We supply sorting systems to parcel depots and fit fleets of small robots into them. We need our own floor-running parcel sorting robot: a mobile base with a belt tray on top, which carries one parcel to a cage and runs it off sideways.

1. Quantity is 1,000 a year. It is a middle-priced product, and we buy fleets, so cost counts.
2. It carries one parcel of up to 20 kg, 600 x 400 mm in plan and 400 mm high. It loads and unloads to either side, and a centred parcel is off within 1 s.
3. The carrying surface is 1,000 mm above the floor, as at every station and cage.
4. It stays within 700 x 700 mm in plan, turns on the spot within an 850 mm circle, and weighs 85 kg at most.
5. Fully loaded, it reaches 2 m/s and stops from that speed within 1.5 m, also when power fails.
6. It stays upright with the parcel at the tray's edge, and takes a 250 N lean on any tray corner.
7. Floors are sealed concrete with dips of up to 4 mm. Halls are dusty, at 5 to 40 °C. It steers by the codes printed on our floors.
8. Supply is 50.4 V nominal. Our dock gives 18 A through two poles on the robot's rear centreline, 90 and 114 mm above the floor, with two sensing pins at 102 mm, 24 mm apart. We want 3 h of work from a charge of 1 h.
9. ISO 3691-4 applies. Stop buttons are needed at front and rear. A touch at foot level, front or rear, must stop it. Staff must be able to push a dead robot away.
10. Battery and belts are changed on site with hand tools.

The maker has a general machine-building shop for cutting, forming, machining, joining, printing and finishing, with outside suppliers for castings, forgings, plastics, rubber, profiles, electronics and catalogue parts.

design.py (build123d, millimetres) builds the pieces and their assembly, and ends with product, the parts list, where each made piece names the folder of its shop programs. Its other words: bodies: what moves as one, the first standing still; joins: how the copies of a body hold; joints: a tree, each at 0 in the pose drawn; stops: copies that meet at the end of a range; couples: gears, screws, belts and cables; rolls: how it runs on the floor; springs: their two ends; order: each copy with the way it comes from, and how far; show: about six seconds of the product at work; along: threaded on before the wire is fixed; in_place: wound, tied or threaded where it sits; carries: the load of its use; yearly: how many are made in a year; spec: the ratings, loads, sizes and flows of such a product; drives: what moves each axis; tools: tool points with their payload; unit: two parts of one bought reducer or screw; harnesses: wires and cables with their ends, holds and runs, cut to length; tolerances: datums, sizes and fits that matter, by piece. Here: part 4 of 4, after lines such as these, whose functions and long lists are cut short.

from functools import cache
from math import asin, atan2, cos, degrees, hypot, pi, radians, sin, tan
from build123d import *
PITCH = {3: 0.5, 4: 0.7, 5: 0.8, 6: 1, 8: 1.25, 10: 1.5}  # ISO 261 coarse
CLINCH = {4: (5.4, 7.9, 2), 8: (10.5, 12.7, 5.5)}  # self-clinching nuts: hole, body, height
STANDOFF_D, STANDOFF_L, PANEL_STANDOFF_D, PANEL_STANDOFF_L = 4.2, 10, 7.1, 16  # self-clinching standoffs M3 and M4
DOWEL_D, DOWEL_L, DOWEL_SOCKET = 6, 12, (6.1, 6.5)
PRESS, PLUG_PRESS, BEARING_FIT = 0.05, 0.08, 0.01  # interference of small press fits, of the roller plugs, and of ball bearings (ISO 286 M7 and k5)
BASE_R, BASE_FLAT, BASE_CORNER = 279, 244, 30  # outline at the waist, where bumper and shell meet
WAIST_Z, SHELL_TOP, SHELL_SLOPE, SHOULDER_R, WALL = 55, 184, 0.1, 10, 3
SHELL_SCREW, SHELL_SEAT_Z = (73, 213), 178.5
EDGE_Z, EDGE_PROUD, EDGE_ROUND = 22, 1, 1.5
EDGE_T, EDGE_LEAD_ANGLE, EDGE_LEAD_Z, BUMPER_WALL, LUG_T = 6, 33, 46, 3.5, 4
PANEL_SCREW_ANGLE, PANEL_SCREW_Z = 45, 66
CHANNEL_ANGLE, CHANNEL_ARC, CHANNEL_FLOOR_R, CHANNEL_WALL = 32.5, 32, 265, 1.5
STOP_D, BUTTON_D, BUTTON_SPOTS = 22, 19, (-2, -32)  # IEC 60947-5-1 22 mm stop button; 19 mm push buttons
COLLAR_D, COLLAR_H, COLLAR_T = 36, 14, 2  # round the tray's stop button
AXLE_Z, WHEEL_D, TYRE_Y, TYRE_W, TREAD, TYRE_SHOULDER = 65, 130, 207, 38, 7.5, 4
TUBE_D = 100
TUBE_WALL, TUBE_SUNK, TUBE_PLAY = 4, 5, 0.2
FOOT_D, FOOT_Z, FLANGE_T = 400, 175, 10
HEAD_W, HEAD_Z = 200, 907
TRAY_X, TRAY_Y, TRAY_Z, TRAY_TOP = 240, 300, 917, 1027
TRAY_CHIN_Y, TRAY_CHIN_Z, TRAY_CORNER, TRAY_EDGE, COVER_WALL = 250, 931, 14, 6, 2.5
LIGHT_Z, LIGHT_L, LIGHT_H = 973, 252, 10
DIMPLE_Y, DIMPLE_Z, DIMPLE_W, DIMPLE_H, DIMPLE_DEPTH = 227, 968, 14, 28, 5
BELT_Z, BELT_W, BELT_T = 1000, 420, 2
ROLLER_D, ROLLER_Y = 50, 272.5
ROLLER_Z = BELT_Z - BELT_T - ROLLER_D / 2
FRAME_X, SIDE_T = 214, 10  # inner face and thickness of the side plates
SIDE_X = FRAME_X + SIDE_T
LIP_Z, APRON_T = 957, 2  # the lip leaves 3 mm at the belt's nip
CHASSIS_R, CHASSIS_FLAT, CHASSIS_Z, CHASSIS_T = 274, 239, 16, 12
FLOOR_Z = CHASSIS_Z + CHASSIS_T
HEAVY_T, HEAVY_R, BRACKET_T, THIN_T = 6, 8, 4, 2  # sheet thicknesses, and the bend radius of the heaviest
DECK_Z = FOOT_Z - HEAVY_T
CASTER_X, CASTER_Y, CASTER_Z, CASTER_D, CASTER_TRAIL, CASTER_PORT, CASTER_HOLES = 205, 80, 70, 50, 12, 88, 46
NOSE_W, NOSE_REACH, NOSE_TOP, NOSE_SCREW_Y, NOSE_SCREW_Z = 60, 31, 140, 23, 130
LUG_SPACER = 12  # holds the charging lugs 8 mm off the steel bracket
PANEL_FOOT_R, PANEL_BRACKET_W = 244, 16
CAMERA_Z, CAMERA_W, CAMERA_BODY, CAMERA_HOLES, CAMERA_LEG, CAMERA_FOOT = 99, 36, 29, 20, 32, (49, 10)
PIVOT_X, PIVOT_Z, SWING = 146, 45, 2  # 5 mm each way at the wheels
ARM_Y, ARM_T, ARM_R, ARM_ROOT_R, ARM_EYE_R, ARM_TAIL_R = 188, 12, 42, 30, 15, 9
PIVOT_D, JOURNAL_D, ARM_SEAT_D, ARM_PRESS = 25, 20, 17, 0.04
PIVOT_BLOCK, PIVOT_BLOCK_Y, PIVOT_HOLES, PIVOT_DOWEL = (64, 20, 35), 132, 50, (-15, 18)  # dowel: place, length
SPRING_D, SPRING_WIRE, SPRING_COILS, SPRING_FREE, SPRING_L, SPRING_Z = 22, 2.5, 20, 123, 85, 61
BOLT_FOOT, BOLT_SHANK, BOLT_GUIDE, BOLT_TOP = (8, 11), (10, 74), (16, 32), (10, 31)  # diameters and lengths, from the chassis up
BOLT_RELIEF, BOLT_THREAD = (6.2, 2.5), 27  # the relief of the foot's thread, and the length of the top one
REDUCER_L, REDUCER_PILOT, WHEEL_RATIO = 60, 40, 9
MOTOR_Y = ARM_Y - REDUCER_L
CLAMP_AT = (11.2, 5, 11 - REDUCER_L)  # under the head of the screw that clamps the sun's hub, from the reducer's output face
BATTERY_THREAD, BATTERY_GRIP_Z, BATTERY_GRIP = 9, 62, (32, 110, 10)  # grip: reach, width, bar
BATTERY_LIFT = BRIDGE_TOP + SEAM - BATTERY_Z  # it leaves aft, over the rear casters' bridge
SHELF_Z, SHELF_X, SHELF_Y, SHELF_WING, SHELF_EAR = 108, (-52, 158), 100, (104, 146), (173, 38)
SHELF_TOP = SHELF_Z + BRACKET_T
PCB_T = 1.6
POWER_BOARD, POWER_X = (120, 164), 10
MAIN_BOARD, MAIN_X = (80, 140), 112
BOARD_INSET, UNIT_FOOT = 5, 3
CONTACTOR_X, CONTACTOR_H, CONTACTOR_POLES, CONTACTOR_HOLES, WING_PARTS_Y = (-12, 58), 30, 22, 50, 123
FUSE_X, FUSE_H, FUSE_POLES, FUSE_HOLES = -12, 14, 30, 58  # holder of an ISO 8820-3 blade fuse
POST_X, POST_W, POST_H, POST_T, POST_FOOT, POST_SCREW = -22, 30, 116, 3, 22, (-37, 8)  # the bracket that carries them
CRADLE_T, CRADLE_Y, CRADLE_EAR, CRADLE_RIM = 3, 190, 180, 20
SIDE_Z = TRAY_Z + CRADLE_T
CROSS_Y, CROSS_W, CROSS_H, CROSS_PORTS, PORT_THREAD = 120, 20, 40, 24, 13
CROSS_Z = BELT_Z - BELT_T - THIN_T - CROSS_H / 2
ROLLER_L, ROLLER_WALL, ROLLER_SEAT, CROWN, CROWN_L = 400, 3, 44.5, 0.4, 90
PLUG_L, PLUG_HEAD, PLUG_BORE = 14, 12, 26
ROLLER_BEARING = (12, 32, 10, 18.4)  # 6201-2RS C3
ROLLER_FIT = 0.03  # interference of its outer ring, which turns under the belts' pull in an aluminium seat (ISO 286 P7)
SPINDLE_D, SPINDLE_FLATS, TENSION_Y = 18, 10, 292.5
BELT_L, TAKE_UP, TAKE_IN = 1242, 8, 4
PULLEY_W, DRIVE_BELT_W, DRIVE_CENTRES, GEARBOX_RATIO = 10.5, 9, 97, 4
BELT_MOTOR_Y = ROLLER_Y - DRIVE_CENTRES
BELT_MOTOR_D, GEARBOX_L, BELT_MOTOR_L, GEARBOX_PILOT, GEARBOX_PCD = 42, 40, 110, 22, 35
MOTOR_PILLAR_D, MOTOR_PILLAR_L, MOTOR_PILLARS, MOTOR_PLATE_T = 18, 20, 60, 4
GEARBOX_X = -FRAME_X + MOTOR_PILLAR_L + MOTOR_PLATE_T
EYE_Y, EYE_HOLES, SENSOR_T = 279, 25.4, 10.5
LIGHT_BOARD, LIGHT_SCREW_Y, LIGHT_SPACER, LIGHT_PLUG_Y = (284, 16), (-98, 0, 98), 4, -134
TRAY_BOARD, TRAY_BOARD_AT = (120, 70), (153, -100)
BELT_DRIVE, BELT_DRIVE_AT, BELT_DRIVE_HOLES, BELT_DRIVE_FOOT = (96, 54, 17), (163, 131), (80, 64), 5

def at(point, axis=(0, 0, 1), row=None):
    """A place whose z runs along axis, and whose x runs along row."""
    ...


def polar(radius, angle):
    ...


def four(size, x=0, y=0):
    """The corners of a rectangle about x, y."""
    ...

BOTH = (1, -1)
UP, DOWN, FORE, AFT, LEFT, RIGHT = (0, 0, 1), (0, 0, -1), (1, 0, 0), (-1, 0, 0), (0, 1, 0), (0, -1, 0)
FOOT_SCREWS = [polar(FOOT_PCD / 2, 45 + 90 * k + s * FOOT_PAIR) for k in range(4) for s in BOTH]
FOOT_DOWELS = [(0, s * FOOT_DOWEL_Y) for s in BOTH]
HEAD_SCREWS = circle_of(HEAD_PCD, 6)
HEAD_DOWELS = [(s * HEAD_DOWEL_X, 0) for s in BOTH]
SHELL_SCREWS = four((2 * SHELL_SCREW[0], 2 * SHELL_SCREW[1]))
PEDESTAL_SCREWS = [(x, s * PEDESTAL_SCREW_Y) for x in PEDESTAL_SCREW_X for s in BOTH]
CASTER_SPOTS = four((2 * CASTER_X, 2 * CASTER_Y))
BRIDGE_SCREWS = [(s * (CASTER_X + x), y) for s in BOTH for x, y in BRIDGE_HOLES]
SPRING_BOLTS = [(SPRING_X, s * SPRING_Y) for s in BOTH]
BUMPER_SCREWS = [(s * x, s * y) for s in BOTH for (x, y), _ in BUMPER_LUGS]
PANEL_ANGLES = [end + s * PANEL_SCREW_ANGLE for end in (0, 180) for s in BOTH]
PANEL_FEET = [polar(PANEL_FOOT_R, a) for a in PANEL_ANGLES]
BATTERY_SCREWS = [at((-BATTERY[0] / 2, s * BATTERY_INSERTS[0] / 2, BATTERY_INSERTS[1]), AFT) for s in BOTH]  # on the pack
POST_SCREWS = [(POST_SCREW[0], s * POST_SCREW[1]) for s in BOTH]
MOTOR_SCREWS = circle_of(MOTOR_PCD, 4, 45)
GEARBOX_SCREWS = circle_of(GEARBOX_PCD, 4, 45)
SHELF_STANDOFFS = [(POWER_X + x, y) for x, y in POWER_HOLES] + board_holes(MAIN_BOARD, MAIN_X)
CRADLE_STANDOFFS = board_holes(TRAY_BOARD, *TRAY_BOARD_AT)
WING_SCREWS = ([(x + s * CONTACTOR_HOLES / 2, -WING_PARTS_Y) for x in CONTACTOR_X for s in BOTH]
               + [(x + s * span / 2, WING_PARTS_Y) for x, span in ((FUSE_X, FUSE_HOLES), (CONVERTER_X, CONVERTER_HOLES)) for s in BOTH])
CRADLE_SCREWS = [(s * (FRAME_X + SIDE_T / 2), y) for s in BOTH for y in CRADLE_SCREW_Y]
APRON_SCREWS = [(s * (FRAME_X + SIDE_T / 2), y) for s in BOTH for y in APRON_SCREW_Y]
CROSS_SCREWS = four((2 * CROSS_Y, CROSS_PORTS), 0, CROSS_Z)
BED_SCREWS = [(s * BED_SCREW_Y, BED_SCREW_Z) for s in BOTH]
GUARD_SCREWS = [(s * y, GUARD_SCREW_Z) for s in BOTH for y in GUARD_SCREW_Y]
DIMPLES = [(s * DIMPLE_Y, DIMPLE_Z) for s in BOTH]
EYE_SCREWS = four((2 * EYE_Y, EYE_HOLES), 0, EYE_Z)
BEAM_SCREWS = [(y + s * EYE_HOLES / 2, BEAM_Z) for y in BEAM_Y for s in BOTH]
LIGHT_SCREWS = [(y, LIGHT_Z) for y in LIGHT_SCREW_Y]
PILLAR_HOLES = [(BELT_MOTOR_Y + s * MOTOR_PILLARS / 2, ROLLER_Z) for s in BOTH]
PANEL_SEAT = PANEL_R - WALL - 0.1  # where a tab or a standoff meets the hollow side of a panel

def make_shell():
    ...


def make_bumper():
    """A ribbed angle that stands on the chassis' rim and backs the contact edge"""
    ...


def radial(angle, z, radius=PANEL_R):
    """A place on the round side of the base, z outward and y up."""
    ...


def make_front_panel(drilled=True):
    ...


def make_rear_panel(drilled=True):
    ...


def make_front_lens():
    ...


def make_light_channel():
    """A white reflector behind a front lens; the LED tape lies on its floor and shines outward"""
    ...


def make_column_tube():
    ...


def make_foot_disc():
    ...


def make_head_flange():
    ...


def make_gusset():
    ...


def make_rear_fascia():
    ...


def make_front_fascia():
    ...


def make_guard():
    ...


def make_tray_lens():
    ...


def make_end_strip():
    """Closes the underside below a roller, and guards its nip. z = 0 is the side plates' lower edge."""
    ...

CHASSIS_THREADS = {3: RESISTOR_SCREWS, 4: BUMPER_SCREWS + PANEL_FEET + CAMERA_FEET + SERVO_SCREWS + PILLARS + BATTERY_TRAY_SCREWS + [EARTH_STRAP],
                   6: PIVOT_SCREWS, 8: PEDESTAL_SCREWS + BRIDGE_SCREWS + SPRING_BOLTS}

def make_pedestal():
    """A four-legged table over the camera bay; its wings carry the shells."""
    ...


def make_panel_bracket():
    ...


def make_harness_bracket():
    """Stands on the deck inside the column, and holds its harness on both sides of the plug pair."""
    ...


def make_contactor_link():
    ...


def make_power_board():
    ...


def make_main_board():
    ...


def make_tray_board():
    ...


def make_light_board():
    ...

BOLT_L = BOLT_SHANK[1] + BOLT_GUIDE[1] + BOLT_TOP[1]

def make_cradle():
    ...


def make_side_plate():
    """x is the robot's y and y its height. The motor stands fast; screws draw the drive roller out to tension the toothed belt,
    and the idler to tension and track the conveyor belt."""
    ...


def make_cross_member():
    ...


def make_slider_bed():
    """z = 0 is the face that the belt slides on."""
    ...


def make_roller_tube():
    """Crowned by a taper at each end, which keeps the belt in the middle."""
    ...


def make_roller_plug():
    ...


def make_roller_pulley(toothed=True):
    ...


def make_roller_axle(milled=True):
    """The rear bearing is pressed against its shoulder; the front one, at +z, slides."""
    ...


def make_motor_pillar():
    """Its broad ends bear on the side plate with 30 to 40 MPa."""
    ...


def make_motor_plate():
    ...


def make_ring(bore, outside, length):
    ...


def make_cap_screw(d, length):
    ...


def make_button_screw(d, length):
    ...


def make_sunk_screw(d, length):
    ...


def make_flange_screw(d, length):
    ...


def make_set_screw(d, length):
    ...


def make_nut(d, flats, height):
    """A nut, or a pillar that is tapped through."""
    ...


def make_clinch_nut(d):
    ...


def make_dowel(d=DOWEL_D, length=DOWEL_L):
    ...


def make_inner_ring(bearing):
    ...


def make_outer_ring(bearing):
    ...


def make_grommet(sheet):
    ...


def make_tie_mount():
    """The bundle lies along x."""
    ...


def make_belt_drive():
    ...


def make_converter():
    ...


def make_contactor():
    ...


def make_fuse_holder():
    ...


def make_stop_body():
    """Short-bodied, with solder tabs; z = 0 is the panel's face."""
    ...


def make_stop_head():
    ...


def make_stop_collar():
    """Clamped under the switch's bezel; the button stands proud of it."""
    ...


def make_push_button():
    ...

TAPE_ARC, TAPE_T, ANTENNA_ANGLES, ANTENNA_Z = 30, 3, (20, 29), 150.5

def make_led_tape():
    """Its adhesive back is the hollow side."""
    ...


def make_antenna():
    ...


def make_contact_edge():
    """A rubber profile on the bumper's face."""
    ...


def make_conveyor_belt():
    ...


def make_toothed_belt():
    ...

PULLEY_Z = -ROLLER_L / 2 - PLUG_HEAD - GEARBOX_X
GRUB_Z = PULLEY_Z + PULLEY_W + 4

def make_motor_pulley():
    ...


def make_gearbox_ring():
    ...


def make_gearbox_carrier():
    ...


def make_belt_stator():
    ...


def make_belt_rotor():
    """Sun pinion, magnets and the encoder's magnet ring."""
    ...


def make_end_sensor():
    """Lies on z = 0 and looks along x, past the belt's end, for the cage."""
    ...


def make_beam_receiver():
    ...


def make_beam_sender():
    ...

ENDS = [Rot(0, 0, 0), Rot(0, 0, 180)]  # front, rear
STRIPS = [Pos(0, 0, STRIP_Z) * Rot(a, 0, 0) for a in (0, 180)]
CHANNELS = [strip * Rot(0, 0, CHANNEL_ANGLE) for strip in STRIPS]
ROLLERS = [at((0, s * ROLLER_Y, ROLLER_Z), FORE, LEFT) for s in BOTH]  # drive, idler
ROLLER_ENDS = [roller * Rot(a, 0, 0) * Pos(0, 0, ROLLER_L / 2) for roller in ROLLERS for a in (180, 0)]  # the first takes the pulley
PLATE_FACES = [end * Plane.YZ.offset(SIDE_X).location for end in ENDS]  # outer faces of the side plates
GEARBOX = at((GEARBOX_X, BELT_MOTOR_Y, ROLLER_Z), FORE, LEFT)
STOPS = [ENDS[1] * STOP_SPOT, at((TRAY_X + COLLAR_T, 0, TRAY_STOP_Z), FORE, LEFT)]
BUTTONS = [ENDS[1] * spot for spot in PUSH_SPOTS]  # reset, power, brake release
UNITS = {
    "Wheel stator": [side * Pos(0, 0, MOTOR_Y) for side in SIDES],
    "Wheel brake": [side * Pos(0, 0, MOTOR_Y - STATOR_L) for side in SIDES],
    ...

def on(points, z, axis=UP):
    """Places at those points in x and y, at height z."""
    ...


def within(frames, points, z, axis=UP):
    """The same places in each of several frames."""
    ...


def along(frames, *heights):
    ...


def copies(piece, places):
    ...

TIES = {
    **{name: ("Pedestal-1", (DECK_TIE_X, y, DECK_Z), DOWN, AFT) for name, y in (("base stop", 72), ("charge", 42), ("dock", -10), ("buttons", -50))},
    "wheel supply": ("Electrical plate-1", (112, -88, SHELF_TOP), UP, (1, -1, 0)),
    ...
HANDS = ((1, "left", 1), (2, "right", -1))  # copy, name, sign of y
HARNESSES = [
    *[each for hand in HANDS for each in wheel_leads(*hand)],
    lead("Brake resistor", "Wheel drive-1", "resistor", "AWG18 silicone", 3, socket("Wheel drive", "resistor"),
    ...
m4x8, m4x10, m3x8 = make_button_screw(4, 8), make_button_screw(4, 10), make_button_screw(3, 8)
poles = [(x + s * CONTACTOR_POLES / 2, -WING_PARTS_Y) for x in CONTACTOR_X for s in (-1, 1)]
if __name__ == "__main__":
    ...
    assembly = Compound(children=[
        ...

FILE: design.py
        *copies(make_ring(3, STANDOFF_D, STANDOFF_L), on(SHELF_STANDOFFS, SHELF_Z) + on(CRADLE_STANDOFFS, TRAY_Z)),  # Standoff
        Pos(POWER_X, 0, SHELF_Z + STANDOFF_L) * make_power_board(),  # Power board-1
        Pos(MAIN_X, 0, SHELF_Z + STANDOFF_L) * make_main_board(),  # Main board-1
        *copies(m3x8, on(SHELF_STANDOFFS, SHELF_Z + STANDOFF_L + PCB_T) + on(CRADLE_STANDOFFS, TRAY_Z + STANDOFF_L + PCB_T)),  # Board screw
        *copies(make_contactor(), UNITS["Contactor"]),  # Contactor
        Pos(sum(CONTACTOR_X) / 2, -WING_PARTS_Y, SHELF_TOP + CONTACTOR_H) * make_contactor_link(),  # Contactor link-1
        Pos(FUSE_X, WING_PARTS_Y, SHELF_TOP) * make_fuse_holder(),  # Fuse holder-1
        *copies(make_button_screw(5, 8), on(poles[1:3], SHELF_TOP + CONTACTOR_H + THIN_T) + on(poles[::3], SHELF_TOP + CONTACTOR_H + 1)
                + on([(FUSE_X + s * FUSE_POLES / 2, WING_PARTS_Y) for s in BOTH], SHELF_TOP + FUSE_H + 1)),  # Terminal screw
        *copies(make_converter(), UNITS["Converter"]),  # Converter
        *copies(m4x8, on(WING_SCREWS, SHELF_TOP + UNIT_FOOT)),  # Unit screw

        *copies(make_bumper(), ENDS),  # Bumper
        *copies(make_contact_edge(), ENDS),  # Contact edge
        *copies(m4x10, on(BUMPER_SCREWS, FLOOR_Z + LUG_T)),  # Bumper screw
        *copies(make_panel_bracket(), [Rot(0, 0, a) * Pos(PANEL_FOOT_R, 0, FLOOR_Z) for a in PANEL_ANGLES]),  # Panel bracket
        *copies(make_ring(4, PANEL_STANDOFF_D, PANEL_STANDOFF_L), [radial(a, PANEL_SCREW_Z, PANEL_SEAT - PANEL_STANDOFF_L) for a in PANEL_ANGLES]),  # Panel standoff
        *copies(m4x10, on(PANEL_FEET, FLOOR_Z + BRACKET_T)),  # Panel foot screw
        ENDS[0] * make_front_panel(),  # Front panel-1
        ENDS[1] * make_rear_panel(),  # Rear panel-1
        *copies(m4x8, [radial(a, PANEL_SCREW_Z) for a in (*PANEL_ANGLES, 0)]),  # Panel screw
        *copies(make_front_lens(), STRIPS),  # Front lens
        *copies(make_light_channel(), CHANNELS),  # Light channel
        *copies(make_led_tape(), CHANNELS),  # LED tape
        Pos(0, 0, ANTENNA_Z) * make_antenna(),  # Antenna-1
        *copies(make_stop_body(), STOPS),  # Stop switch
        *copies(make_stop_head(), STOPS),  # Stop button
        *copies(make_nut(STOP_D, 25, 3), [stop * Pos(0, 0, -wall - 3) for stop, wall in zip(STOPS, (WALL, COVER_WALL + COLLAR_T))]),  # Stop nut
        STOPS[1] * Pos(0, 0, -COLLAR_T) * make_stop_collar(),  # Stop collar-1
        BUTTONS[0] * make_push_button(),  # Reset button-1
        BUTTONS[1] * make_push_button(),  # Power button-1
        BUTTONS[2] * make_push_button(),  # Release button-1
        *copies(make_nut(BUTTON_D, 22, 3), along(BUTTONS, -WALL - 3)),  # Button nut
        Pos(0, 0, FLOOR_Z) * make_pedestal(),  # Pedestal-1
        *copies(make_cap_screw(8, 16), on(PEDESTAL_SCREWS, FLOOR_Z + HEAVY_T)),  # Pedestal screw
        Pos(0, 0, DECK_Z) * make_grommet(HEAVY_T),  # Deck grommet-1
        Pos(0, 0, FOOT_Z) * make_harness_bracket(),  # Harness bracket-1
        *copies(m4x10, on(POST_SCREWS, FOOT_Z + POST_T)),  # Harness bracket screw
        *copies(make_shell(), ENDS),  # Shell
        *copies(m4x10, on(SHELL_SCREWS, SHELL_SEAT_Z)),  # Shell screw

        Pos(0, 0, FOOT_Z) * make_foot_disc(),  # Foot disc-1
        Pos(0, 0, FOOT_Z + FLANGE_T - TUBE_SUNK) * make_column_tube(),  # Column tube-1
        Pos(0, 0, HEAD_Z) * make_head_flange(),  # Head flange-1
        *copies(make_gusset(), [Rot(0, 0, 45 + 90 * k) * Pos(TUBE_D / 2, 0, z) * Rot(tilt, 0, 0)
                                for z, tilt in ((FOOT_Z + FLANGE_T, 90), (HEAD_Z, -90)) for k in range(4)]),  # Gusset
        *copies(make_dowel(), on(FOOT_DOWELS, DECK_Z) + on(HEAD_DOWELS, SIDE_Z - DOWEL_L + 1)),  # Dowel
        *copies(make_sunk_screw(6, 16), on(FOOT_SCREWS, FOOT_Z + FLANGE_T)),  # Foot screw
        *copies(make_cap_screw(8, 20), on(HEAD_SCREWS, HEAD_Z, DOWN)),  # Head screw

        Pos(0, 0, TRAY_Z) * make_cradle(),  # Cradle-1
        *copies(make_clinch_nut(8), on(HEAD_SCREWS, SIDE_Z)),  # Cradle nut
        Pos(0, 0, TRAY_Z) * make_grommet(CRADLE_T),  # Cradle grommet-1
        Pos(*TRAY_BOARD_AT, TRAY_Z + STANDOFF_L) * make_tray_board(),  # Tray board-1
        *copies(make_belt_drive(), UNITS["Belt drive"]),  # Belt drive
        *copies(m4x8, on(four(BELT_DRIVE_HOLES, *BELT_DRIVE_AT), TRAY_Z, DOWN)),  # Belt drive screw
        *copies(make_button_screw(5, 12), on(CRADLE_SCREWS, TRAY_Z, DOWN)),  # Cradle screw
        *copies(make_side_plate(), [Plane.YZ.offset(x).location for x in (FRAME_X, -SIDE_X)]),  # Side plate
        *copies(make_cross_member(), [at((0, s * CROSS_Y, CROSS_Z), FORE, LEFT) for s in BOTH]),  # Cross member
        *copies(make_button_screw(6, 20), within(PLATE_FACES, CROSS_SCREWS, 0)),  # Frame screw
        Pos(0, 0, BELT_Z - BELT_T) * make_slider_bed(),  # Slider bed-1
        *copies(make_clinch_nut(4), within(PLATE_FACES, BED_SCREWS, -SIDE_T - THIN_T, DOWN)),  # Bed nut
        *copies(make_button_screw(4, 16), within(PLATE_FACES, BED_SCREWS, 0)),  # Bed screw
        *copies(make_roller_tube(), ROLLERS),  # Roller tube
        *copies(make_roller_axle(), ROLLERS),  # Roller axle
        ROLLER_ENDS[0] * make_roller_pulley(),  # Roller pulley-1
        *copies(make_roller_plug(), ROLLER_ENDS[1:]),  # Roller plug
        *copies(make_outer_ring(ROLLER_BEARING), along(ROLLER_ENDS, PLUG_HEAD - ROLLER_BEARING[2])),  # Roller bearing outer
        *copies(make_inner_ring(ROLLER_BEARING), along(ROLLER_ENDS, PLUG_HEAD - ROLLER_BEARING[2])),  # Roller bearing inner
        *copies(make_ring(12.1, 18, 1.5), along(ROLLER_ENDS, PLUG_HEAD)),  # Roller shim
        *copies(make_button_screw(5, 30), [at((i * (FRAME_X + SIDE_T / 2), s * TENSION_Y, ROLLER_Z), (0, s, 0)) for s in BOTH for i in BOTH]),  # Tension screw
        Pos(0, 0, ROLLER_Z) * make_conveyor_belt(),  # Conveyor belt-1
        GEARBOX * Pos(0, 0, PULLEY_Z + PULLEY_W / 2) * make_toothed_belt(),  # Toothed belt-1
        GEARBOX * make_motor_pulley(),  # Motor pulley-1
        GEARBOX * at((7.5, 0, GRUB_Z), FORE) * make_set_screw(4, 4),  # Pulley set screw-1
        GEARBOX * make_gearbox_ring(),  # Gearbox ring-1
        GEARBOX * make_gearbox_carrier(),  # Gearbox carrier-1
        *copies(make_belt_stator(), UNITS["Belt stator"]),  # Belt stator
        *copies(make_belt_rotor(), UNITS["Belt stator"]),  # Belt rotor
        GEARBOX * Pos(0, 0, -MOTOR_PLATE_T) * make_motor_plate(),  # Motor plate-1
        *copies(m4x10, within([GEARBOX], GEARBOX_SCREWS, -MOTOR_PLATE_T, DOWN)),  # Gearbox screw
        *copies(make_motor_pillar(), [at((-FRAME_X, y, z), FORE) for y, z in PILLAR_HOLES]),  # Motor pillar
        *copies(make_cap_screw(6, 12), [at((GEARBOX_X, y, z), FORE) for y, z in PILLAR_HOLES]),  # Motor plate screw
        *copies(make_flange_screw(6, 20), [at((-SIDE_X, y, z), AFT) for y, z in PILLAR_HOLES]),  # Slot screw

        *copies(make_end_strip(), along(ENDS, SIDE_Z)),  # End strip
        *copies(m4x10, within(ENDS, APRON_SCREWS, SIDE_Z - APRON_T, DOWN)),  # End strip screw
        *copies(make_end_sensor(), UNITS["End sensor"]),  # End sensor
        *copies(make_beam_receiver(), UNITS["Beam receiver"]),  # Beam receiver
        *copies(make_beam_sender(), UNITS["Beam sender"]),  # Beam sender
        *copies(make_button_screw(3, 16), within(PLATE_FACES[:1], EYE_SCREWS, SENSOR_T) + within(PLATE_FACES, BEAM_SCREWS, SENSOR_T)),  # Sensor screw
        *copies(make_ring(3.2, 6, LIGHT_SPACER), within(PLATE_FACES, LIGHT_SCREWS, 0)),  # Light spacer
        *copies(make_light_board(), within(PLATE_FACES, [(0, LIGHT_Z)], LIGHT_SPACER)),  # Light board
        *copies(make_button_screw(3, 12), within(PLATE_FACES, LIGHT_SCREWS, LIGHT_SPACER + PCB_T)),  # Light screw
        *copies(make_guard(), ENDS),  # Guard
        *copies(make_tray_lens(), within(PLATE_FACES, [(0, LIGHT_Z)], TRAY_X - COVER_WALL - SIDE_X)),  # Tray lens
        *copies(m4x10, within(PLATE_FACES, GUARD_SCREWS, COVER_WALL)),  # Guard screw
        ENDS[0] * make_front_fascia(),  # Front fascia-1
        ENDS[1] * make_rear_fascia(),  # Rear fascia-1
        *copies(make_button_screw(4, 20), within(PLATE_FACES, DIMPLES, TRAY_X - DIMPLE_DEPTH - SIDE_X)),  # Fascia screw
        *copies(make_tie_mount(), [at(*spot[1:]) for spot in TIES.values()]),  # Tie mount
    ])


# ---- The product's lists

STEEL, SHEET, BAR, ALLOY, COVER = "mild steel S235", "steel DC01", "free-cutting steel 11SMnPb30", "aluminium 6061-T6", "PC-ABS V0"
ZINC, BARE, BLACK, GREY, PAINT, SILVER, GLOW = "zinc steel", "aluminium", "#121214 plastic", "#b9b9b4 plastic", "#b4b4af paint", "#cfcfcd paint", "#d2d6ff plastic"


def names(piece, *numbers):
    return [f"{piece}-{n}" for n in numbers]


def first(piece, count, skip=0):
    return names(piece, *range(skip + 1, skip + count + 1))


def made(material, finish, *pieces, **more):
    return {piece: {"folder": piece.lower().replace(" ", "_"), "material": material, "finish": finish, **more} for piece in pieces}


def standard(name, *pieces, **more):
    return {piece: {"bought": name, **more} for piece in pieces}


def unit(name, finish, grams, **more):
    return {"bought": name, "finish": finish, "grams": grams, **more}


def thread(d, start, end, male=False, pitch=None):
    return {"male": male, "d": d, "pitch": pitch or PITCH[d], "from": start, "to": end}


def tapped(d, points, start, end):
    return [thread(d, (x, y, start), (x, y, end)) for x, y in points]


def fits(size, d, *heights):
    """Round faces about z, at those heights, held to an ISO 286 band on the size as drawn."""
    return [{"at": (0, 0, z), "d": d, "size": size} for z in heights]


def put(what, way=UP, travel=40, **more):
    return {"put": [what] if isinstance(what, str) else what, "from": tuple(way), "travel": travel, **more}


def group(name, start, *steps):
    return {"group": name, "steps": [{"put": [start] if isinstance(start, str) else start}, *steps]}


def hinge(name, parent, point, axis, **more):
    return {"name": name, "type": "hinge", "on": parent, "moves": name, "at": point, "axis": axis, **more}


def outward(place, sign=1):
    return tuple(Plane(place).z_dir * sign)


CASTER_ENDS = ((1, "front", 1), (2, "rear", -1))
CORNERS = [f"{end} {hand}" for _, end, _ in CASTER_ENDS for _, hand, _ in HANDS]
ARMS = {1: "Swing arm-1", 2: "Right swing arm-1"}


def drive_unit_steps(n, hand, s):
    out, back = (0, s, 0), (0, -s, 0)
    return [
        group(f"{hand} hub bearing", f"Bearing housing-{n}", put(f"Lip seal-{n}", out),
              *[put([f"Wheel bearing outer-{k}", f"Wheel bearing inner-{k}"], back) for k in (2 * n - 1, 2 * n)],
              put(f"Wheel axle-{n}", out, 50), put(f"Axle circlip-{n}", back)),
        group(f"{hand} reducer", [f"Reducer {part}-{n}" for part in ("ring", "carrier", "sun")], put(f"Key-{n}", FORE)),
        group(f"{hand} tyre", f"Wheel hub-{n}", {"put": [f"Tyre-{n}"], "in_place": "poured"}),
        group(f"{hand} drive unit", ARMS[n], put(f"Spring seat-{n}", back), put(first("Seat screw", 2, 2 * n - 2), out), put(f"Droop stop-{n}", DOWN),
              put(f"@{hand} reducer", back), put(f"@{hand} hub bearing", out), put(first("Housing screw", 4, 4 * n - 4), out, 60),
              put([f"Wheel {part}-{n}" for part in ("stator", "rotor", "brake", "encoder")], back), put(first("Motor screw", 4, 4 * n - 4), back, 130),
              put(f"Clamp screw-{n}", (0, 0, -s)), put(f"@{hand} tyre", out), put(first("Wheel screw", 6, 6 * n - 6), out),
              put(f"Hub cap-{n}", out), put(f"Hub cap screw-{n}", out)),
        group(f"{hand} pivot block", f"Pivot block-{n}", put(f"Pivot bush-{n}", back)),
    ]


def pivot_steps(n, hand, s):
    out = (0, s, 0)
    return [put(f"@{hand} pivot block", out, 90), put(f"Key-{n + 2}", FORE), put(f"@{hand} drive unit", out), put(f"Arm washer-{n}", out), put(f"Arm screw-{n}", out)]


def spring_steps(n, hand):
    return [group(f"{hand} spring bolt", f"Spring bolt-{n}", put(f"Bump stop-{n}", DOWN, 110)), put(f"@{hand} spring bolt", UP, 110),
            put(f"Spring-{n}", UP, 110), put(f"Spring cup-{n}"), *[put(nut) for nut in first("Spring nut", 2, 2 * n - 2)]]

def roller_steps(n, rear, front):
    return group(f"roller {n}", f"Roller tube-{n}", put(rear, AFT), put(front, FORE),
                 put([f"Roller bearing {ring}-{2 * n - 1}" for ring in ("outer", "inner")], AFT), put(f"Roller axle-{n}", FORE, 450),
                 put([f"Roller bearing {ring}-{2 * n}" for ring in ("outer", "inner")], FORE),
                 put(f"Roller shim-{2 * n - 1}", AFT), put(f"Roller shim-{2 * n}", FORE))


def panel_screws(*numbers):
    return [put(f"Panel screw-{n}", (*polar(1, (*PANEL_ANGLES, 0)[n - 1]), 0)) for n in numbers]


def mounts_on(*carriers):
    """A step for each tie mount that is stuck on those copies."""
    return [put(f"Tie mount-{n}", spot[2], 8) for n, spot in enumerate(TIES.values(), 1) if spot[0] in carriers]


# The brake gives 5.8 N m at the wheel; a braked tyre skids from 7.1 N m, and from 5.9 N m in a dip of 5 mm.
WHEEL_MOTOR = "brushless servo motor 48 V 400 W 1.27 N m, 60 mm flange, with 24 V spring brake 0.64 N m and absolute encoder (BiSS-C)"
REDUCER = "planetary reducer 60 mm 9:1"
BELT_MOTOR = "brushless motor 42 mm 48 V 200 W with absolute encoder (BiSS-C) and planetary gearbox 4:1"
CASTER = f"twin-wheel swivel castor {CASTER_D} mm 80 kg, offset {CASTER_TRAIL}"
STOP = "emergency stop switch 22 mm, short body, 2 NC, 24 V 3 A"
PANEL_THREAD = {d: [thread(d, (0, 0, 0), (0, 0, -14), True, 1)] for d in (STOP_D, BUTTON_D)}

product = {
    "name": "Parcel sorting robot with belt tray",
    "yearly": 1000,
    "pieces": {
        **made(STEEL, "black paint", "Chassis plate", threads=[t for size, points in CHASSIS_THREADS.items() for t in tapped(size, points, CHASSIS_T, 0)]),
        **made(STEEL, "black paint", "Pedestal", "Caster bridge"),
        **made(STEEL, ZINC, "Pivot block", "Swing arm", "Spring seat", "Camera bracket", "Nose bracket", "Nose tab", "Panel bracket", "Electrical plate", "Motor plate",
               "Right swing arm"),
        **made(SHEET, ZINC, "Battery tray", "Harness bracket"),
        **made("structural steel S355", "#d9c24a paint", "End strip"),
        **made("steel C45", "blackened steel", "Pivot shaft", "Bearing housing", "Wheel axle"),
        **made("ABS", "white plastic", "Light channel"),
        **made(BAR, ZINC, "Spring cup", "Motor pillar"),
        **made(BAR, ZINC, "Spring bolt", threads=[thread(BOLT_FOOT[0], (0, 0, -BOLT_FOOT[1]), (0, 0, -BOLT_RELIEF[1]), True),
                                                  thread(BOLT_TOP[0], (0, 0, BOLT_L), (0, 0, BOLT_L - BOLT_THREAD), True)]),
        **made("spring steel", "blackened steel", "Spring"),
        **made(ALLOY, BARE, "Wheel hub", "Roller tube", "Roller plug", "Roller pulley"),
        **made(ALLOY, PAINT, "Foot disc", "Head flange", "Gusset"),
        **made(ALLOY, "#121214 paint", "Side plate"),
        **made("aluminium 6063-T6", PAINT, "Column tube"),
        **made("aluminium 6063-T6", BARE, "Cross member"),
        **made("aluminium 5052-H32", BARE, "Cradle"),
        **made("stainless steel 304", "stainless steel", "Slider bed"),
        **made("stainless steel 303", "stainless steel", "Roller axle"),
        **made("copper", "nickel", "Charge contact", "Contactor link"),
        **made("acetal (POM)", BLACK, "Charge block"),
        **made("TPU", "black rubber", "Tyre"),
        **made(COVER, SILVER, "Shell"),
        **made(COVER, GREY, "Bumper"),
        **made(COVER, BLACK, "Front panel", "Rear panel"),
        **made("ABS", "#c9c9c4 plastic", "Hub cap"),
        **made("ABS", GREY, "Front fascia", "Rear fascia"),
        **made("ABS", BLACK, "Guard"),
        **made("PC", GLOW, "Front lens", "Tray lens"),
        **made("FR4", "green", "Power board", "Main board", "Tray board", "Light board"),

        "Wheel stator": unit(WHEEL_MOTOR, "black paint", 950),
        "Wheel rotor": unit(WHEEL_MOTOR, "steel", 380),
        "Wheel brake": unit(WHEEL_MOTOR, "dark grey paint", 320),
        "Wheel encoder": unit(WHEEL_MOTOR, "black plastic", 70),
        "Reducer ring": unit(REDUCER, "steel", 760, threads=tapped(5, MOTOR_SCREWS, 0, -11) + tapped(5, MOTOR_SCREWS, -REDUCER_L, 11 - REDUCER_L)),
        "Reducer carrier": unit(REDUCER, "steel", 190),
        "Reducer sun": unit(REDUCER, "steel", 90, threads=[thread(4, (CLAMP_AT[0], -0.75, CLAMP_AT[2]), (CLAMP_AT[0], -9, CLAMP_AT[2]))]),
        "Belt stator": unit(BELT_MOTOR, "black paint", 560),
        "Belt rotor": unit(BELT_MOTOR, "steel", 200),
        "Gearbox ring": unit(BELT_MOTOR, "steel", 250, threads=tapped(4, GEARBOX_SCREWS, 0, 8)),
        "Gearbox carrier": unit(BELT_MOTOR, "steel", 70),
        "Motor pulley": unit("timing pulley HTD 5M 14 teeth, bore 8", BARE, 12, threads=[thread(4, (8, 0, GRUB_Z), (4, 0, GRUB_Z))]),
        "Toothed belt": unit("timing belt HTD 300-5M-9", "black rubber", 11, material="rubber CR"),
        "Conveyor belt": unit(f"endless conveyor belt, PVC on polyester, {BELT_W} x {BELT_T} x {BELT_L}", "#585854 rubber", 1250, material="fabric"),
        "Caster plate": unit(CASTER, ZINC, 260, threads=tapped(6, four((CASTER_HOLES, CASTER_HOLES)), 0, -8)),
        "Caster fork": unit(CASTER, ZINC, 170),
        "Caster wheel": unit(CASTER, "dark grey plastic", 140),
        "Pivot bush": unit("flanged plain bearing 20 x 23 x 21.5, PTFE-lined bronze", "bronze", 22),
        "Arm washer": unit("large washer ISO 7094 6.6 x 22 x 2", ZINC, 5),
        "Slot screw": unit("flanged button head screw ISO 7380-2 M6 x 20", ZINC, 6, threads=[thread(6, (0, 0, 0), (0, 0, -20), True)]),
        "Lip seal": unit("shaft seal DIN 3760 30 x 40 x 5", "black rubber", 5, material="rubber NBR"),
        "Axle circlip": unit("circlip DIN 471 25 x 1.2", "blackened steel", 2),
        "Key": unit("parallel key DIN 6885 A 5 x 5 x 22", "steel", 4),
        "Roller shim": unit("shim ring DIN 988 12 x 18 x 1.5", "steel", 2),
        "Droop stop": unit("rubber buffer ring 13 x 22 x 12.5", "black rubber", 4, material="rubber NR"),
        "Bump stop": unit("polyurethane rubber buffer sleeve 16 x 32.5, bore 10, 90 Shore A", "black rubber", 5, material="TPU"),
        "Antistatic strap": unit("antistatic drag strap, conductive rubber", "black rubber", 3, material="rubber"),
        "Battery": unit("lithium-ion battery pack 50.4 V 12 Ah, 14S, with BMS protection, thermistor, on-off input and 1 A reserve output", "#2456a8 plastic", 4600,
                        threads=[thread(5, tuple(spot.position), tuple((spot * Pos(0, 0, -BATTERY_THREAD)).position)) for spot in BATTERY_SCREWS]),
        "Wheel drive": unit("two-channel servo drive 24-80 V 2 x 15 A, 30 A peak, CANopen, with safe torque off, chopper, and brake outputs with release inputs",
                            "dark grey paint", 620),
        "Brake resistor": unit("aluminium-clad resistor 6.8 ohm 50 W, with leads", BARE, 35),
        "Belt drive": unit("brushless servo drive 24-80 V 6 A, 15 A peak, CANopen", "dark grey paint", 170,
                           threads=tapped(4, four(BELT_DRIVE_HOLES), 0, BELT_DRIVE_FOOT)),
        "Contactor": unit("DC contactor 80 V 50 A, coil 24 V, with mirror contact", "black plastic", 120,
                          threads=tapped(5, [(s * CONTACTOR_POLES / 2, 0) for s in BOTH], CONTACTOR_H, CONTACTOR_H - 10)),
        "Fuse holder": unit("blade fuse 30 A 80 V in its bolt-down holder", "#c8641e plastic", 45,
                            threads=tapped(5, [(s * FUSE_POLES / 2, 0) for s in BOTH], FUSE_H, FUSE_H - 11)),
        "Converter": unit("DC-DC converter 36-75 V to 24 V 75 W", BARE, 130),
        "Camera": unit("floor code camera with ring light 24 V 3 W, RS-485", "black plastic", 140, threads=tapped(3, four((CAMERA_HOLES, CAMERA_HOLES)), 0, -7)),
        "Lidar": unit("2D lidar scanner 24 V 3 W, RS-485", "black plastic", 180,
                      threads=[thread(4, (0, s * NOSE_SCREW_Y, 0), (11, s * NOSE_SCREW_Y, 0)) for s in BOTH]),
        "End sensor": unit("diffuse photoelectric sensor 24 V NPN, with socket", "black plastic", 15),
        "Beam receiver": unit("through-beam photoelectric sensor, receiver, 24 V NPN, with socket", "light grey plastic", 12),
        "Beam sender": unit("through-beam photoelectric sensor, sender, 24 V, with socket", "light grey plastic", 12),
        "Contact edge": unit("self-adhesive safety contact edge 32.5 x 6, 24 V, four-wire, with lead", "#b9b9b4 rubber", 140, material="rubber EPDM"),
        "Stop switch": unit(STOP, "black plastic", 14, threads=PANEL_THREAD[STOP_D]),
        "Stop button": unit(STOP, "#c0392b plastic", 5),
        "Stop collar": unit("protective collar for a 22 mm emergency stop switch", "#e3c321 plastic", 4),
        "Stop nut": unit("panel nut M22 x 1", "black plastic", 1, threads=[thread(STOP_D, (0, 0, 0), (0, 0, 3), pitch=1)]),
        "Reset button": unit("push button switch 19 mm 24 V 2 A", "stainless steel", 18, threads=PANEL_THREAD[BUTTON_D]),
        "Power button": unit("latching push button switch 19 mm 60 V 2 A, 2 NO, with blue 24 V lamp", "#7f8cff plastic", 18, threads=PANEL_THREAD[BUTTON_D]),
        "Release button": unit("latching push button switch 19 mm 60 V 2 A, 1 NC and 1 NO", BLACK, 18, threads=PANEL_THREAD[BUTTON_D]),
        "Button nut": unit("panel nut M19 x 1", "nickel", 3, threads=[thread(BUTTON_D, (0, 0, 0), (0, 0, 3), pitch=1)]),
        "Sense pin": unit("press-in contact pin 4 mm, gold plated, with solder cup", "brass", 2),
        "LED tape": unit("self-adhesive LED strip 24 V 1.5 W, 8 x 138, with lead", "white plastic", 4),
        "Antenna": unit("self-adhesive Wi-Fi antenna 2.4 GHz, with U.FL lead", "black plastic", 2),
        "Shelf pillar": unit("hexagon pillar M4 x 80, male-female", ZINC, 26,
                             threads=[thread(4, (0, 0, 0), (0, 0, -8), True), *tapped(4, [(0, 0)], SHELF_Z - FLOOR_Z, SHELF_Z - FLOOR_Z - 10)]),
        "Lug spacer": unit("brass hexagon pillar M5 x 12, tapped through", "nickel", 4, threads=tapped(5, [(0, 0)], 0, LUG_SPACER)),
        "Light spacer": unit("nylon spacer 3.2 x 6 x 4", "white plastic", 0.1, material="PA6"),
        "Cradle nut": unit("self-clinching nut M8", ZINC, 4, threads=tapped(8, [(0, 0)], CLINCH[8][2], -0.9)),
        "Deck grommet": unit("rubber grommet 28 x 34 x 6", "black rubber", 5, material="rubber"),
        "Cradle grommet": unit("rubber grommet 28 x 34 x 3", "black rubber", 4, material="rubber"),
        "Tie mount": unit("self-adhesive cable tie mount 12.5 mm", "white plastic", 1, material="PA6"),
        **standard("BEARING 6005", "Wheel bearing outer", "Wheel bearing inner"),
        **standard("BEARING 6201", "Roller bearing outer", "Roller bearing inner"),
        **standard("ISO2338 6x12", "Dowel"),
        **standard("ISO2338 6x18", "Pivot dowel"),
        **standard("STANDOFF M3x10", "Standoff"),
        **standard("STANDOFF M4x16", "Panel standoff"),
        **standard("ISO4035 M10", "Spring nut"),
        **standard("CLINCH M4", "Bed nut", material="hardened stainless steel A286", finish="stainless steel"),  # the kind for stainless sheet
        **standard("ISO4032 M5", "Contact nut"),
        **standard("ISO4026 M4x4", "Pulley set screw"),
        **standard("ISO10642 M4x12", "Battery tray screw", finish=ZINC),
        **standard("ISO10642 M6x12", "Caster screw"),
        **standard("ISO10642 M6x16", "Foot screw", finish=ZINC),
        **standard("ISO4762 M4x12", "Clamp screw"),
        **standard("ISO4762 M5x16", "Motor screw"),
        **standard("ISO4762 M5x20", "Seat screw"),
        **standard("ISO4762 M5x25", "Housing screw"),
        **standard("ISO4762 M6x12", "Motor plate screw"),
        **standard("ISO4762 M6x45", "Pivot screw"),
        **standard("ISO4762 M8x16", "Pedestal screw", "Bridge screw"),
        **standard("ISO4762 M8x20", "Head screw"),
        **standard("ISO7380 M3x8", "Board screw", "Camera screw", "Resistor screw"),
        **standard("ISO7380 M3x12", "Light screw"),
        **standard("ISO7380 M3x16", "Sensor screw"),
        **standard("ISO7380 M4x8", "Hub cap screw", "Nose screw", "Panel screw", "Unit screw", "Belt drive screw", finish=ZINC),
        **standard("ISO7380 M4x10", "Antistatic screw", "Camera foot screw", "Wheel drive screw", "Lidar screw", "Bumper screw",
                   "Panel foot screw", "Shell screw", "Gearbox screw", "End strip screw", "Guard screw", "Harness bracket screw", finish=ZINC),
        **standard("ISO7380 M4x12", "Block screw", "Shelf screw"),
        **standard("ISO7380 M4x16", "Bed screw"),
        **standard("ISO7380 M4x20", "Fascia screw", finish=ZINC),
        **standard("ISO7380 M5x8", "Terminal screw"),
        **standard("ISO7380 M5x10", "Battery screw"),
        **standard("ISO7380 M5x12", "Cradle screw"),
        **standard("ISO7380 M5x30", "Tension screw"),
        **standard("ISO7380 M6x12", "Wheel screw", "Arm screw"),
        **standard("ISO7380 M6x20", "Frame screw"),
    },
    "bodies": {
        "chassis": ["Chassis plate-1"],
        "swing arms": ["Pivot shaft-1", *ARMS.values(), *names("Key", 3, 4), *first("Seat screw", 4), *first("Wheel bearing outer", 4),
                       *first("Motor screw", 8), *first("Housing screw", 8),
                       *[copy for piece in ("Arm washer", "Arm screw", "Spring seat", "Droop stop", "Wheel stator", "Wheel brake", "Wheel encoder",
                                            "Reducer ring", "Bearing housing", "Lip seal") for copy in first(piece, 2)]],
        **{f"{hand} wheel": [f"{piece}-{n}" for piece in ("Wheel hub", "Tyre", "Wheel axle", "Axle circlip", "Key", "Reducer carrier", "Hub cap", "Hub cap screw")]
           + first("Wheel screw", 6, 6 * n - 6) + first("Wheel bearing inner", 2, 2 * n - 2) for n, hand, _ in HANDS},
        **{f"{hand} rotor": [f"Wheel rotor-{n}", f"Reducer sun-{n}", f"Clamp screw-{n}"] for n, hand, _ in HANDS},
        **{f"{corner} swivel": [f"Caster fork-{n}"] for n, corner in enumerate(CORNERS, 1)},
        **{f"{corner} caster": [f"Caster wheel-{n}"] for n, corner in enumerate(CORNERS, 1)},
        "drive roller": ["Roller tube-1", "Roller pulley-1", "Roller plug-1", *names("Roller bearing outer", 1, 2)],
        "idler roller": ["Roller tube-2", *names("Roller plug", 2, 3), *names("Roller bearing outer", 3, 4)],
        "belt pulley": ["Motor pulley-1", "Pulley set screw-1", "Gearbox carrier-1"],
        "belt rotor": ["Belt rotor-1"],
    },
    "joins": [
        *[[f"{a}-{n}", f"{b}-{n}", how] for n in (1, 2) for a, b, how in (
            ("Pivot bush", "Pivot block", "press"), ("Lip seal", "Bearing housing", "press"), ("Tyre", "Wheel hub", "overmould"),
            ("Reducer sun", "Wheel rotor", "clamp"), ("Bump stop", "Spring bolt", "press"), ("Droop stop", "Spring seat", "glue"),
            ("Axle circlip", "Wheel axle", "snap"), ("LED tape", "Light channel", "glue"), ("Tray lens", "Guard", "glue"), ("Contact edge", "Bumper", "glue"))],
        *[[arm, "Pivot shaft-1", "press"] for arm in ARMS.values()],
        *[[f"{a}-{k}", f"{b}-{(k + 1) // 2}", "press"] for k in (1, 2, 3, 4) for a, b in (("Wheel bearing outer", "Bearing housing"), ("Wheel bearing inner", "Wheel axle"))],
        *[[f"Roller bearing inner-{2 * n - 1}", f"Roller axle-{n}", "press"] for n in (1, 2)],
        *[[plug, other, "press"] for k, plug in enumerate(["Roller pulley-1", *first("Roller plug", 3)], 1)
          for other in (f"Roller tube-{(k + 1) // 2}", f"Roller bearing outer-{k}")],
        *[[copy, "Front panel-1", "glue"] for copy in first("Front lens", 2) + first("Light channel", 2) + ["Antenna-1"]],
        *[[copy, "Charge block-1", "press"] for copy in first("Sense pin", 2)],
        *[[copy, "Electrical plate-1", "press"] for copy in first("Standoff", 10)],
        *[[copy, "Cradle-1", "press"] for copy in first("Standoff", 4, 10) + first("Cradle nut", 6)],
        *[[f"Panel standoff-{n}", f"Panel bracket-{n}", "press"] for n in (1, 2, 3, 4)],
        *[[copy, "Slider bed-1", "press"] for copy in first("Bed nut", 4)],
        # Pins are m6 in H7, and go in with retaining compound
        *[[f"Dowel-{n}", "Pedestal-1" if n < 3 else "Head flange-1", "press"] for n in (1, 2, 3, 4)],
        *[[copy, "Chassis plate-1", "press"] for copy in first("Pivot dowel", 2)],
        *[[copy, "Column tube-1", "weld"] for copy in ("Foot disc-1", "Head flange-1", *first("Gusset", 8))],  # TIG fillets
        *[[f"Gusset-{n}", "Foot disc-1" if n < 5 else "Head flange-1", "weld"] for n in range(1, 9)],
        *[[f"Tie mount-{n}", spot[0], "glue"] for n, spot in enumerate(TIES.values(), 1)],
    ],
    # Press fits that carry turning or reversing loads: their bands lie evenly about the drawn size.
    "tolerances": {piece: {"general": "ISO 2768-mK", "features": features} for piece, features in {
        "Pivot shaft": fits("js7", ARM_SEAT_D + ARM_PRESS, *[s * (ARM_Y + ARM_T / 2) for s in BOTH]),
        "Roller tube": fits("JS8", ROLLER_SEAT, *[s * (ROLLER_L - PLUG_L) / 2 for s in BOTH]),
        **dict.fromkeys(("Roller plug", "Roller pulley"),
                        fits("js7", ROLLER_SEAT + PLUG_PRESS, -PLUG_L / 2) + fits("JS7", ROLLER_BEARING[1] - ROLLER_FIT, PLUG_HEAD / 2)),
    }.items()},
    "joints": [
        hinge("swing arms", "chassis", (PIVOT_X, PIVOT_BLOCK_Y, PIVOT_Z), LEFT, range=[-SWING, SWING]),
        *[joint for _, hand, s in HANDS for joint in (
            hinge(f"{hand} wheel", "swing arms", (0, s * (TYRE_Y + TYRE_W / 2), AXLE_Z), LEFT),
            hinge(f"{hand} rotor", "swing arms", (0, s * MOTOR_Y, AXLE_Z), LEFT))],
        *[joint for corner, (x, y) in zip(CORNERS, CASTER_SPOTS) for joint in (
            hinge(f"{corner} swivel", "chassis", (x, y, CASTER_Z - 13), UP),
            hinge(f"{corner} caster", f"{corner} swivel", (x - CASTER_TRAIL, y, CASTER_D / 2), LEFT))],
        hinge("drive roller", "chassis", (0, ROLLER_Y, ROLLER_Z), FORE),
        hinge("idler roller", "chassis", (0, -ROLLER_Y, ROLLER_Z), FORE),
        hinge("belt pulley", "chassis", (GEARBOX_X, BELT_MOTOR_Y, ROLLER_Z), FORE),
        hinge("belt rotor", "chassis", (GEARBOX_X + GEARBOX_L, BELT_MOTOR_Y, ROLLER_Z), FORE),
    ],
    "stops": [{"joint": "swing arms", "at": angle, "between": pair} for n in (1, 2)
              for angle, pair in ((SWING, [f"Spring seat-{n}", f"Bump stop-{n}"]), (-SWING, [f"Droop stop-{n}", "Chassis plate-1"]))],
    "springs": [{"copy": f"Spring-{n}", "from": ["swing arms", (*spot, SPRING_Z)], "to": ["chassis", (*spot, SPRING_Z + SPRING_L)]}
                for n, spot in enumerate(SPRING_BOLTS, 1)],
    "couples": [
        *[{"follows": f"{hand} rotor", "drive": f"{hand} wheel", "ratio": WHEEL_RATIO, "between": [f"Reducer sun-{n}", f"Reducer carrier-{n}"], "unit": True}
          for n, hand, _ in HANDS],
        {"follows": "idler roller", "drive": "drive roller", "between": ["Roller tube-2", "Roller tube-1"], "belt": "Conveyor belt-1"},
        {"follows": "belt pulley", "drive": "drive roller", "between": ["Motor pulley-1", "Roller pulley-1"], "belt": "Toothed belt-1"},
        {"follows": "belt rotor", "drive": "belt pulley", "ratio": GEARBOX_RATIO, "between": ["Belt rotor-1", "Gearbox carrier-1"], "unit": True},
    ],
    # Ratings are those of motor and gearing. In service the wheel drive ramps at 1.8 m/s2 at most, which takes 6 N m a wheel with a full load,
    # and it backs at 0.3 m/s.
    "drives": [
        *[{"joint": f"{hand} wheel", "by": [f"Wheel stator-{n}", f"Wheel rotor-{n}"], "rated": 10.8, "peak": 30, "speed": 2200, "brake": True} for n, hand, _ in HANDS],
        {"joint": "drive roller", "by": ["Belt stator-1", "Belt rotor-1"], "rated": 2.7, "peak": 7, "speed": 2200},
    ],
    "tools": [{"on": "Conveyor belt-1", "at": (0, 0, BELT_Z), "payload_kg": 20}],
    "carries": [{"on": ["Slider bed-1"], "newtons": 200}],
    "rolls": {"along": FORE, "wheels": [*[[f"{hand} wheel", f"Tyre-{n}"] for n, hand, _ in HANDS],
                                        *[[f"{corner} caster", f"Caster wheel-{n}"] for n, corner in enumerate(CORNERS, 1)]]},
    "harnesses": HARNESSES,
    # Screws into metal take medium thread locker, but for those through plastic and the terminals.
    # Service, with the robot on its wheels and the column on. Battery: take off the rear shell, lay rear panel and charging bracket on the foot
    # disc, undo two plugs and two screws, lift the pack by its grip and draw it aft. The electrical plate leaves forward, once shells, front
    # panel and lidar bracket are off. Belts: undo the four plugs behind the front fascia and take off the front side plate; the toothed belt
    # also needs the motor's two screws out. The drive roller is set first, then the idler, then the end strips on a 3 mm gauge.
    "order": [
        {"put": ["Chassis plate-1"]}, put(first("Pivot dowel", 2)), put("Antistatic strap-1", DOWN), put("Antistatic screw-1", DOWN),
        *[step for n, end, _ in CASTER_ENDS for step in (
            group(f"{end} casters", f"Caster bridge-{n}",
                  *[put([f"Caster {part}-{k}" for part in ("plate", "fork", "wheel")], DOWN, 50) for k in (2 * n - 1, 2 * n)],
                  put(first("Caster screw", 8, 8 * n - 8))),
            put(f"@{end} casters"))],
        put(first("Bridge screw", len(BRIDGE_SCREWS))),
        *[step for hand in HANDS for step in drive_unit_steps(*hand)],
        group("drive axle", "Pivot shaft-1", *[step for hand in HANDS for step in pivot_steps(*hand)]),
        put("@drive axle", UP, 150), put(first("Pivot screw", 4), UP, 70), *[step for n, hand, _ in HANDS for step in spring_steps(n, hand)],
        group("camera", "Camera bracket-1", put("Camera-1", AFT, 60), put(first("Camera screw", 4))),
        put("@camera", UP, 90), put(first("Camera foot screw", 2)), put("Brake resistor-1"), put(first("Resistor screw", 2)),
        put("Wheel drive-1"), put(first("Wheel drive screw", 4)),
        put(["Nose bracket-1", "Nose tab-1"]), put(names("Nose screw", 1, 2, 5, 6)), put("Lidar-1", FORE), put(first("Lidar screw", 2), AFT),
        put("Battery tray-1"), put(first("Battery tray screw", 4)), put(first("Shelf pillar", 4)), *mounts_on("Chassis plate-1", *first("Caster bridge", 2)),
        group("electrics", "Electrical plate-1", put(first("Standoff", 10), DOWN), put(["Power board-1", "Main board-1"]), put(first("Board screw", 10)),
              put([*first("Contactor", 2), "Fuse holder-1", "Converter-1"]), put(first("Unit screw", 8)), put("Contactor link-1"), put(first("Terminal screw", 4)),
              *mounts_on("Electrical plate-1")),
        put("@electrics"), put(first("Shelf screw", 4)), put(names("Terminal screw", 5, 6)),
        put("Bumper-1", FORE), put("Bumper-2", AFT), put(first("Bumper screw", len(BUMPER_SCREWS))), put("Contact edge-1", FORE), put("Contact edge-2", AFT),
        *[step for n, a in enumerate(PANEL_ANGLES, 1) for step in (
            group(f"panel bracket {n}", f"Panel bracket-{n}", put(f"Panel standoff-{n}", (*polar(-1, a), 0))), put(f"@panel bracket {n}"))],
        put(first("Panel foot screw", 4)),
        *[group(f"{hand} nose light", f"Light channel-{n}", put(f"LED tape-{n}", (*polar(1, s * CHANNEL_ANGLE), 0))) for n, hand, s in HANDS],
        group("front panel", "Front panel-1", put(first("Front lens", 2), AFT), put(["@left nose light", "@right nose light"], AFT), put("Antenna-1", AFT)),
        group("rear panel", "Rear panel-1", put(["Stop switch-1", "Stop button-1"], outward(STOPS[0])), put("Stop nut-1", outward(STOPS[0], -1)),
              put(["Reset button-1", "Power button-1", "Release button-1"], outward(BUTTONS[0])), put(first("Button nut", 3), outward(BUTTONS[0], -1))),
        put("@front panel", FORE), *panel_screws(1, 2, 5),
        group("pedestal", "Pedestal-1", put(names("Dowel", 1, 2)), put("Deck grommet-1"), put("Harness bracket-1"), put(first("Harness bracket screw", 2)),
              *mounts_on("Pedestal-1", "Harness bracket-1")),
        put("@pedestal", UP, 160), put(first("Pedestal screw", 8), UP, 160),
        {"put": ["Battery-1"], "path": [(0, 0, BATTERY_LIFT), (-260, 0, 0)]}, put(first("Battery screw", 2), AFT),
        group("charging block", "Charge block-1", put(first("Charge contact", 2) + first("Sense pin", 2), AFT), put(first("Lug spacer", 2), FORE),
              put("Nose bracket-2", FORE), put(first("Block screw", 2), FORE)),
        put("@charging block"), put(names("Nose screw", 3, 4)), put(first("Contact nut", 2), FORE, 15), put("@rear panel", AFT), *panel_screws(3, 4),
        group("column", "Foot disc-1", put("Column tube-1"), put("Head flange-1"), *[put(names("Gusset", k + 1, k + 5), (*polar(1, 45 + 90 * k), 0), 160) for k in range(4)]),
        put("@column"), put(first("Foot screw", 8)),
        group("cradle", "Cradle-1", put(first("Cradle nut", 6)), put(first("Standoff", 4, 10), DOWN), put("Cradle grommet-1"),
              put(["Tray board-1", "Belt drive-1"]), put(first("Board screw", 4, 10)), put(first("Belt drive screw", 4), DOWN), *mounts_on("Cradle-1")),
        put(names("Dowel", 3, 4)), put("@cradle"),
        *[{"put": [f"Head screw-{k + 1}"], "path": [(0, 0, -30), (*polar(300, 60 * k), 0)]} for k in range(6)],
        roller_steps(1, "Roller pulley-1", "Roller plug-1"), roller_steps(2, "Roller plug-2", "Roller plug-3"),
        group("belt motor", "Motor plate-1", put(["Gearbox ring-1", "Gearbox carrier-1", "Belt stator-1", "Belt rotor-1"], FORE), put(first("Gearbox screw", 4), AFT),
              put("Motor pulley-1", AFT), put("Pulley set screw-1", LEFT), put(first("Motor pillar", 2), AFT), put(first("Motor plate screw", 2), FORE)),
        group("conveyor", "Slider bed-1", put(names("Bed nut", 1, 2), AFT), put(names("Bed nut", 3, 4), FORE), put(first("Cross member", 2), DOWN),
              *mounts_on("Slider bed-1"),
              put("Side plate-2", AFT), put(first("Frame screw", 4, 4) + names("Bed screw", 3, 4), AFT),
              put("@belt motor", DOWN, 60), put("@roller 1", FORE), put("@roller 2", FORE),
              {"put": ["Toothed belt-1"], "in_place": "wound"},  # endless: slipped along the roller, then over the loose motor's pulley
              put(first("Slot screw", 2), AFT), put("Conveyor belt-1", FORE, 450),
              put("Side plate-1", FORE), put(first("Frame screw", 4) + names("Bed screw", 1, 2), FORE),
              put(names("Tension screw", 1, 2), LEFT), put(names("Tension screw", 3, 4), RIGHT),
              *mounts_on(*first("Side plate", 2))),
        put("@conveyor"), put(first("Cradle screw", 8), DOWN), put(first("End strip", 2), DOWN), put(first("End strip screw", 8), DOWN),
        put(first("End sensor", 2) + first("Beam receiver", 3) + first("Light spacer", 3), FORE), put("Light board-1", FORE),
        put(first("Sensor screw", 10) + first("Light screw", 3), FORE),
        put(first("Beam sender", 3) + first("Light spacer", 3, 3), AFT), put("Light board-2", AFT), put(first("Sensor screw", 6, 10) + first("Light screw", 3, 3), AFT),
        *[step for n, end, s in CASTER_ENDS for step in (
            group(f"{end} guard", f"Guard-{n}", put(f"Tray lens-{n}", (-s, 0, 0))),
            put(f"@{end} guard", (s, 0, 0)), put(first("Guard screw", 4, 4 * n - 4), (s, 0, 0)))],
        group("front fascia", "Front fascia-1", put("Stop collar-1", FORE), put(["Stop switch-2", "Stop button-2"], FORE), put("Stop nut-2", AFT)),
        put("@front fascia", FORE), put(names("Fascia screw", 1, 2), FORE), put("Rear fascia-1", AFT), put(names("Fascia screw", 3, 4), AFT),
        *[{"put": [f"Shell-{n}"], "path": [(0, 0, 140), (s * 300, 0, 0)]} for n, _, s in CASTER_ENDS], put(first("Shell screw", 4)),
    ],
    "show": [
        {"light": True, "seconds": 0.5},
        {"move": {"drive roller": -660}, "seconds": 1},
        {"move": {"roll": 600}, "seconds": 1.5},
        {"move": {"drive roller": 660}, "seconds": 1.5},
        {"move": {"roll": 0}, "seconds": 2},
    ],
    "spec": {"size": [560, 600, 1027], "grams": 75000, "volts": 50.4, "loads": [
        {"on": "Roller tube-2", "newtons": 200, "way": DOWN, "at": (0, -ROLLER_Y, BELT_Z - BELT_T)},  # the parcel as it leaves
        {"on": "Side plate-1", "newtons": 250, "way": DOWN, "at": (FRAME_X + SIDE_T / 2, ROLLER_Y, TRAY_TOP - 3)},  # a hand leans on a corner
        {"on": "End strip-1", "newtons": 100, "way": UP, "at": (0, TRAY_Y - 5, TRAY_CHIN_Z - 2)},  # a hand lifts under the tray's end
        {"on": "Bumper-1", "newtons": 300, "way": AFT, "at": (BASE_R + EDGE_PROUD - EDGE_T, 0, 40)},  # a kick, through the contact edge
        {"on": "Stop switch-1", "newtons": 100, "way": outward(STOPS[0], -1), "at": tuple(STOPS[0].position)},  # a palm on each stop button
        {"on": "Stop switch-2", "newtons": 100, "way": AFT, "at": tuple(STOPS[1].position)},
    ]},
}
